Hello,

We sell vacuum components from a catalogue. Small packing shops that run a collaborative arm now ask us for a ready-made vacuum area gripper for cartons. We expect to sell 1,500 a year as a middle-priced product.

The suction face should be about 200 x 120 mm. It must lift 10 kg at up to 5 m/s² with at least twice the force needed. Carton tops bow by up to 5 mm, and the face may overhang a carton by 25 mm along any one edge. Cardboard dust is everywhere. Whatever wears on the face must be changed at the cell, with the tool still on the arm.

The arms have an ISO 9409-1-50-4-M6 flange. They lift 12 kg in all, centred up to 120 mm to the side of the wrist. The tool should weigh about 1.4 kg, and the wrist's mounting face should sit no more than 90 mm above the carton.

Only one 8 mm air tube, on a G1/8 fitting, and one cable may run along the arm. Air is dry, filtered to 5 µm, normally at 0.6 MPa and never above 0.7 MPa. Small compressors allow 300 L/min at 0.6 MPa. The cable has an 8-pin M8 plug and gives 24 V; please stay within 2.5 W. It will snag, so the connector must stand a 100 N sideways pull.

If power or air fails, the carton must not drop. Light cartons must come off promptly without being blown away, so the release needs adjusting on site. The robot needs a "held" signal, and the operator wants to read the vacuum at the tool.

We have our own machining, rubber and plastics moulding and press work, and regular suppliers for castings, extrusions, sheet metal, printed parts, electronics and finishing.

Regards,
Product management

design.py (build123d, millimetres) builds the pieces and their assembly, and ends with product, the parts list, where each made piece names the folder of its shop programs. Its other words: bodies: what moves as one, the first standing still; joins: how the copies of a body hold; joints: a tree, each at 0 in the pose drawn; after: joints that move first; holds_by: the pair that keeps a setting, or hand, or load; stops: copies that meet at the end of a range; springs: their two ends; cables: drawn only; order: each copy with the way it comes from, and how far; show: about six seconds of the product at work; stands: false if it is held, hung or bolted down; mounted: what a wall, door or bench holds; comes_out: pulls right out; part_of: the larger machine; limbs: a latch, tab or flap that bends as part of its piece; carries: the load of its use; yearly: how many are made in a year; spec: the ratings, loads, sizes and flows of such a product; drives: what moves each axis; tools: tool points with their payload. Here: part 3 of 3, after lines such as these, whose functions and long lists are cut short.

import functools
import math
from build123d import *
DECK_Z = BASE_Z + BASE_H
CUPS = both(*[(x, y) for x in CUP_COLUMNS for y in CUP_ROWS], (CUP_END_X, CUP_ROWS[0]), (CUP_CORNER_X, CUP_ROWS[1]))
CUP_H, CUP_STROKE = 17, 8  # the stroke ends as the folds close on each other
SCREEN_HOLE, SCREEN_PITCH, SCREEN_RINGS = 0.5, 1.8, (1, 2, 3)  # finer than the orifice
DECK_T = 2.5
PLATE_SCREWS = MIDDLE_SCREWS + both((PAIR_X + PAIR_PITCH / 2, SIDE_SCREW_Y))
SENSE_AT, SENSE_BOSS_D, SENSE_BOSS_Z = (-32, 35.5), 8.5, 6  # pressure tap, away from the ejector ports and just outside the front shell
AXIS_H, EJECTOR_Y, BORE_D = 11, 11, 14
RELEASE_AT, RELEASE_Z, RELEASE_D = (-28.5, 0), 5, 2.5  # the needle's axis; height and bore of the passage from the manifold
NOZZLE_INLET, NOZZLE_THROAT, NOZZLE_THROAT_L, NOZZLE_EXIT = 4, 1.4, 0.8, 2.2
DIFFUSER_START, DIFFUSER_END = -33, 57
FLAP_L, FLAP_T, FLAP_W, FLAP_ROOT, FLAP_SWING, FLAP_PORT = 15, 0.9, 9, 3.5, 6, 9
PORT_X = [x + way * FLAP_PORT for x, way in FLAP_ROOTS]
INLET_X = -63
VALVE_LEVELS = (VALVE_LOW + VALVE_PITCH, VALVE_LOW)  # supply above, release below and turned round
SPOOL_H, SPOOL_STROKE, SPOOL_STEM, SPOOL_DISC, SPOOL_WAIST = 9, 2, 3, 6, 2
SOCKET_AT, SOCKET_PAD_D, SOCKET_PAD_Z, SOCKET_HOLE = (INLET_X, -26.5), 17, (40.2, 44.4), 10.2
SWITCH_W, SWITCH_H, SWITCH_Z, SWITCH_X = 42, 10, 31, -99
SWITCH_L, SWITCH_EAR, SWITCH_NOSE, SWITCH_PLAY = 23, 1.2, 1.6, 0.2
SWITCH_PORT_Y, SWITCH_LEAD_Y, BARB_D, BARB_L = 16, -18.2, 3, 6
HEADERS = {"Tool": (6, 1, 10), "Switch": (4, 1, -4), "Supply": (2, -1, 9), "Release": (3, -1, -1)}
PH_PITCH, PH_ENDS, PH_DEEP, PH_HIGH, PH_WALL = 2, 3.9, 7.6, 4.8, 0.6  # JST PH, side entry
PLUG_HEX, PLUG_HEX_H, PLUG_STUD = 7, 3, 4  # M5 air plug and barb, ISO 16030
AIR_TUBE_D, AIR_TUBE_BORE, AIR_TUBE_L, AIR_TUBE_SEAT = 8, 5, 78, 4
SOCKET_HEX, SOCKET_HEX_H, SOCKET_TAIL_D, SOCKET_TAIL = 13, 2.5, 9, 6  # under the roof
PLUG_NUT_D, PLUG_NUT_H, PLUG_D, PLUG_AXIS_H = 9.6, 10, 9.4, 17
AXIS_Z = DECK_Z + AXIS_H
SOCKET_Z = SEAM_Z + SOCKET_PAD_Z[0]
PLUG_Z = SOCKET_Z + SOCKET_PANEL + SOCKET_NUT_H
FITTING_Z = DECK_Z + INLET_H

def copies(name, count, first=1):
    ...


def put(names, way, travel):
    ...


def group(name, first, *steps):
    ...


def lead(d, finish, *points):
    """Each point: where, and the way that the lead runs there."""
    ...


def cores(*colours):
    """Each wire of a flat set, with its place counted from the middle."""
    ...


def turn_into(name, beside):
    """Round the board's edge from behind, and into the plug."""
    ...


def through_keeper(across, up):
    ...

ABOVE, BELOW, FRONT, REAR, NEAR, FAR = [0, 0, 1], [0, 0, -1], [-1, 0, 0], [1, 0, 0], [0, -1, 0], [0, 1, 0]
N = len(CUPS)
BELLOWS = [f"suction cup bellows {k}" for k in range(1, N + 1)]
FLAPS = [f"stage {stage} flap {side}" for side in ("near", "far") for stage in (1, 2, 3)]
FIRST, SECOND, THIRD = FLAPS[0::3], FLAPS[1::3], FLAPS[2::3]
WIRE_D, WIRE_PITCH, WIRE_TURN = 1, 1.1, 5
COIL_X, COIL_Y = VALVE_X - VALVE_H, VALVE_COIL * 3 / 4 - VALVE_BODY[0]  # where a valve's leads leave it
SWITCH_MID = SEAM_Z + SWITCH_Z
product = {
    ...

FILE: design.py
    # Pilot air at 0.5 MPa on a 6 mm piston moves a spool through its stroke in 15 ms.
    "drives": [{"joint": f"{name.lower()} valve", "by": [f"{name} valve body-1", f"{name} valve spool-1"], "rated": 14, "peak": 19, "speed": 130} for name in ("Supply", "Release")],
    # The lips enclose 116 cm2 and hold 695 N at -60 kPa: 4.7 times the payload lifted at 5 m/s2.
    # There the two ejectors draw 39 L/min, the leak of 8 uncovered cups; the other 16 still hold 3.1 times that.
    "tools": [{"on": "Cup plate-1", "at": [0, 0, 0], "payload_kg": 10}],
    # One rail: 24 V DC, 0.1 A, from the robot's tool socket through the cordset and the M8 receptacle to J1, fused at 0.3 A on the board.
    # Supply valve, 25 mA: input SHUT, driver Q1, J2, two leads. Release valve, 25 mA: input RELEASE, driver Q2, J3, two leads; Q3 lets it open only while SHUT is on.
    # This is the PNP version, for sourcing outputs: the inputs are off below 8 V or 1.5 mA, and on from 11 V (IEC 61131-2, type 3).
    # Pressure switch, 40 mA: J4, four leads; its two outputs go back to the robot by J1. The 4 mm tube is its pressure tap.
    # The tool has no stop button. When the robot's stop circuit cuts the rail, or a lead breaks, the supply valve rests open and the release valve shut: suction goes on.
    # When the air fails, all six flaps close and keep the vacuum for as long as the load is airtight.
    # J1, J4 and the tube are plugged in at the front shell's open end, once that shell is screwed down.
    "cables": [
        *[lead(WIRE_D, f"{colour} plastic", ((SOCKET_AT[0] - up, SOCKET_AT[1] - across, SOCKET_Z - SOCKET_TAIL), BELOW), ((-56, SOCKET_AT[1] - across, 65 - up), REAR),
               *through_keeper(-across, 1.2 - up), *turn_into("Tool", -s))
          for s, colour in cores("red", "yellow", "white", "black", "green", "grey") for across, up in [(WIRE_PITCH * (1 - (s + 2.5) % 3), WIRE_PITCH * (s > 0))]],
        *[lead(WIRE_D, f"{colour} plastic", ((SWITCH_X + SWITCH_L, SWITCH_LEAD_Y + WIRE_PITCH * s, SWITCH_MID + 2.5), REAR), ((-57, SWITCH_LEAD_Y + WIRE_PITCH * s, 67), REAR),
               *through_keeper(WIRE_PITCH * s, -WIRE_PITCH), ((-27.5 + s / 2, -33 + s, 58), BELOW), *turn_into("Switch", -s))
          for s, colour in cores("white", "black", "blue", "brown")],
        *[lead(WIRE_D, f"{colour} plastic", ((COIL_X, -COIL_Y, DECK_Z + VALVE_LEVELS[0] + PH_PITCH * s), FRONT), *turn_into("Supply", s)) for s, colour in cores("red", "black")],
        *[lead(WIRE_D, f"{colour} plastic", ((COIL_X, COIL_Y, DECK_Z + VALVE_LEVELS[1] + PH_PITCH * s), FRONT),
               ((COIL_X - WIRE_TURN, COIL_Y - WIRE_TURN, DECK_Z + VALVE_LEVELS[1] + PH_PITCH * s), NEAR), *turn_into("Release", s - 0.5)) for s, colour in cores("red", "black")],
        lead(4, "#0a93e0 plastic", ((SWITCH_X + SWITCH_L + 1, SWITCH_PORT_Y, SWITCH_MID), REAR), ((-70, SWITCH_PORT_Y, SWITCH_MID), REAR), ((-58, 25, SWITCH_MID), [0.4, 0.9, 0]),
             ((-45, SENSE_AT[1], 65), [0.95, 0, -0.3]), ((*SENSE_AT, 48), BELOW), ((*SENSE_AT, DECK_Z + PLUG_HEX_H + 1), BELOW)),
    ],
    "order": [
        *[step for k in (1, 2) for step in (
            group(f"diffuser {k}", f"Diffuser-{k}", put(f"Bore O-ring-{4 * k}", FRONT, 80), put(f"Bore O-ring-{4 * k - 1}", FRONT, 50), put(f"Bore O-ring-{4 * k - 2}", FRONT, 12),
                  put(copies("Check flap", 3, 3 * k - 2), BELOW, 6)),
            group(f"nozzle {k}", f"Nozzle-{k}", put(f"Bore O-ring-{4 * k - 3}", REAR, 15)))],
        group("cap", "Exhaust cap-1", put("Silencer block-1", FRONT, 42)),
        group("needle", "Throttle needle-1", put("Needle O-ring-1", BELOW, 12)),
        group("manifold", "Valve manifold-1", put(copies("Nozzle O-ring", 2), REAR, 8), put("Port O-ring-5", REAR, 4), put("Gallery plug-1", FAR, 10), put("Gallery plug-2", NEAR, 10)),
        *[{"group": f"valve {k}", "steps": [{"put": [f"{name} valve body-1", f"{name} valve spool-1"]}, put(copies("Port O-ring", 2, 2 * k - 1), REAR, 4)]}
          for k, name in ((1, "Supply"), (2, "Release"))],
        group("board", "Valve driver board-1", put([f"{name} socket-1" for name in HEADERS], NEAR, 8)),
        group("ejector unit", "Ejector housing-1", put("@diffuser 1", REAR, 90), put("@diffuser 2", REAR, 90), put(copies("Silencer sleeve", 2), REAR, 12),
              put("@cap", REAR, 35), put(copies("Cap screw", 4), REAR, 55), put("@needle", ABOVE, 25), put("Needle lock nut-1", ABOVE, 12), put("Stop pin-1", FRONT, 25),
              put("@nozzle 1", FRONT, 20), put("@nozzle 2", FRONT, 20), put("@manifold", FRONT, 10), put(copies("Manifold screw", 2), FRONT, 35),
              put("@valve 1", FRONT, 10), put("@valve 2", FRONT, 10), put(copies("Valve screw", 4), FRONT, 25), put(["Air fitting-1", "Air fitting collar-1"], ABOVE, 12),
              put(copies("Standoff", 2), NEAR, 12), put("@board", NEAR, 15), put(copies("Board screw", 2), NEAR, 10), put(["Supply lead plug-1", "Release lead plug-1"], FRONT, 8)),
        # Each washer is wound over its adapter's thread, and each rim is moulded onto its screen.
        *[group(f"adapter {k}", f"Cup adapter-{k}", put(f"Sealing washer-{k}", ABOVE, 10)) for k in range(1, N + 1)],
        *[group(f"filter {k}", f"Filter screen-{k}", put(f"Filter rim-{k}", ABOVE, 5)) for k in range(1, N + 1)],
        group("front cover", "Front shell-1", put(copies("Insert", 2), BELOW, 10), put(copies("Lamp window", 2), NEAR, 16),
              {"put": ["Pressure switch-1", "Pressure switch display-1", "Pressure switch button-1"], "path": [[2.5, 0, 0], [0, 0, -40]]},
              put("Switch bracket-1", BELOW, 35), put(copies("Bracket screw", 2), BELOW, 35), put("Receptacle-1", BELOW, 55), put("Receptacle nut-1", ABOVE, 12)),
        group("rear cover", "Rear shell-1", put(copies("Insert", 2, 3), BELOW, 10)),
        {"put": ["Base-1"]},
        put(copies("Dowel", 4), ABOVE, 10),
        put("Housing gasket-1", ABOVE, 8),
        put("@ejector unit", ABOVE, 12),
        put(copies("Housing screw", 4), ABOVE, 35),
        put("Sensing barb-1", ABOVE, 10),
        group("support", "Flange support-1", put(copies("Dowel", 2, 5), ABOVE, 10)),
        put("@support", ABOVE, 35),
        put(copies("Support screw", 4), ABOVE, 40),
        put("Sealing cord-1", BELOW, 5),
        put("Cup plate-1", BELOW, 10),
        put(copies("Plate screw", len(PLATE_SCREWS)), BELOW, 15),
        put("@front cover", ABOVE, 60),
        put(copies("Cover screw", 2), BELOW, 30),
        put(["Tool lead plug-1", "Switch lead plug-1"], REAR, 8),
        {"put": ["Side panel-1"], "path": [[3, 0, 0], [0, -20, 0]]},
        put("Wrist flange-1", ABOVE, 20),
        put(copies("Flange screw", 4), ABOVE, 25),
        put("@rear cover", ABOVE, 50),
        put(copies("Cover screw", 2, 3), BELOW, 30),
        *[put(f"@adapter {k}", BELOW, 10) for k in range(1, N + 1)],
        # An O-ring spreader reaches through each cup's empty throat and lifts the collar over the barb; two fingers then hold the lower waist while the filter is pushed in.
        put(copies("Bellows cup", N), BELOW, 8),
        *[put(f"@filter {k}", BELOW, 8) for k in range(1, N + 1)],
        put("Lid-1", FAR, 125),
        put("Rating label-1", NEAR, 5),
        put("Air tube-1", ABOVE, 25),
        put(["Plug coupling nut-1", "Elbow plug-1"], ABOVE, 12),
    ],
    "show": [
        {"move": {"supply valve": SPOOL_STROKE}, "seconds": 0.3},
        {"light": True, "seconds": 0.2},
        {"move": {name: CUP_STROKE / 4 for name in BELLOWS}, "seconds": 0.7},
        {"move": {"supply valve": 0, **{name: FLAP_SWING for name in FLAPS}}, "seconds": 0.5},
        {"move": {**{name: CUP_STROKE * 3 / 4 for name in BELLOWS}, **{name: 0 for name in THIRD}}, "seconds": 1},
        {"move": {**{name: CUP_STROKE for name in BELLOWS}, **{name: 0 for name in SECOND}}, "seconds": 1},
        {"move": {"supply valve": SPOOL_STROKE, **{name: 0 for name in FIRST}}, "seconds": 0.5},
        {"move": {"release valve": SPOOL_STROKE}, "seconds": 0.3},
        {"move": {name: 0 for name in BELLOWS}, "seconds": 1.2},
        {"move": {"release valve": 0}, "seconds": 0.3},
    ],
    "carries": [{"on": ["Cup plate-1"], "newtons": 150}],
    "stands": False,
    "mounted": ["Wrist flange-1"],
    "part_of": "collaborative robot arm",
    "spec": {
        "grams": 1400,
        "volts": 24,
        "watts": 2.5,
        "mates": [["Wrist flange-1", "PCD 50"], ["Valve manifold-1", "G1/8"]],
        # Drive air to the exhaust, release air to the chamber, and suction from a cup to the first stage.
        "flows": [{"of": "air", "bar": 6, "in": [INLET_X, 0, FITTING_Z + AIR_TUBE_L], "out": [DIFFUSER_END, EJECTOR_Y, AXIS_Z],
                   "open": {"supply valve": 0}, "shut": {"supply valve": SPOOL_STROKE}, "bore": NOZZLE_THROAT},
                  {"of": "air", "bar": 6, "in": [INLET_X, 0, FITTING_Z + AIR_TUBE_L], "out": [*RELEASE_AT, DECK_Z - DECK_T],
                   "open": {"supply valve": SPOOL_STROKE, "release valve": SPOOL_STROKE}, "shut": {"supply valve": SPOOL_STROKE, "release valve": 0}},
                  {"of": "air", "bar": 0.75, "in": [*CUPS[0], 1], "out": [PORT_X[0], EJECTOR_Y, AXIS_Z + BORE_D / 2 - 1],
                   "open": {name: FLAP_SWING for name in FIRST}, "bore": SCREEN_HOLE}],
        "loads": [{"in": "Valve manifold-1", "bar": 7}, {"on": "Receptacle-1", "newtons": 100, "way": REAR, "at": [*SOCKET_AT, PLUG_Z + PLUG_AXIS_H]}],
    },
}
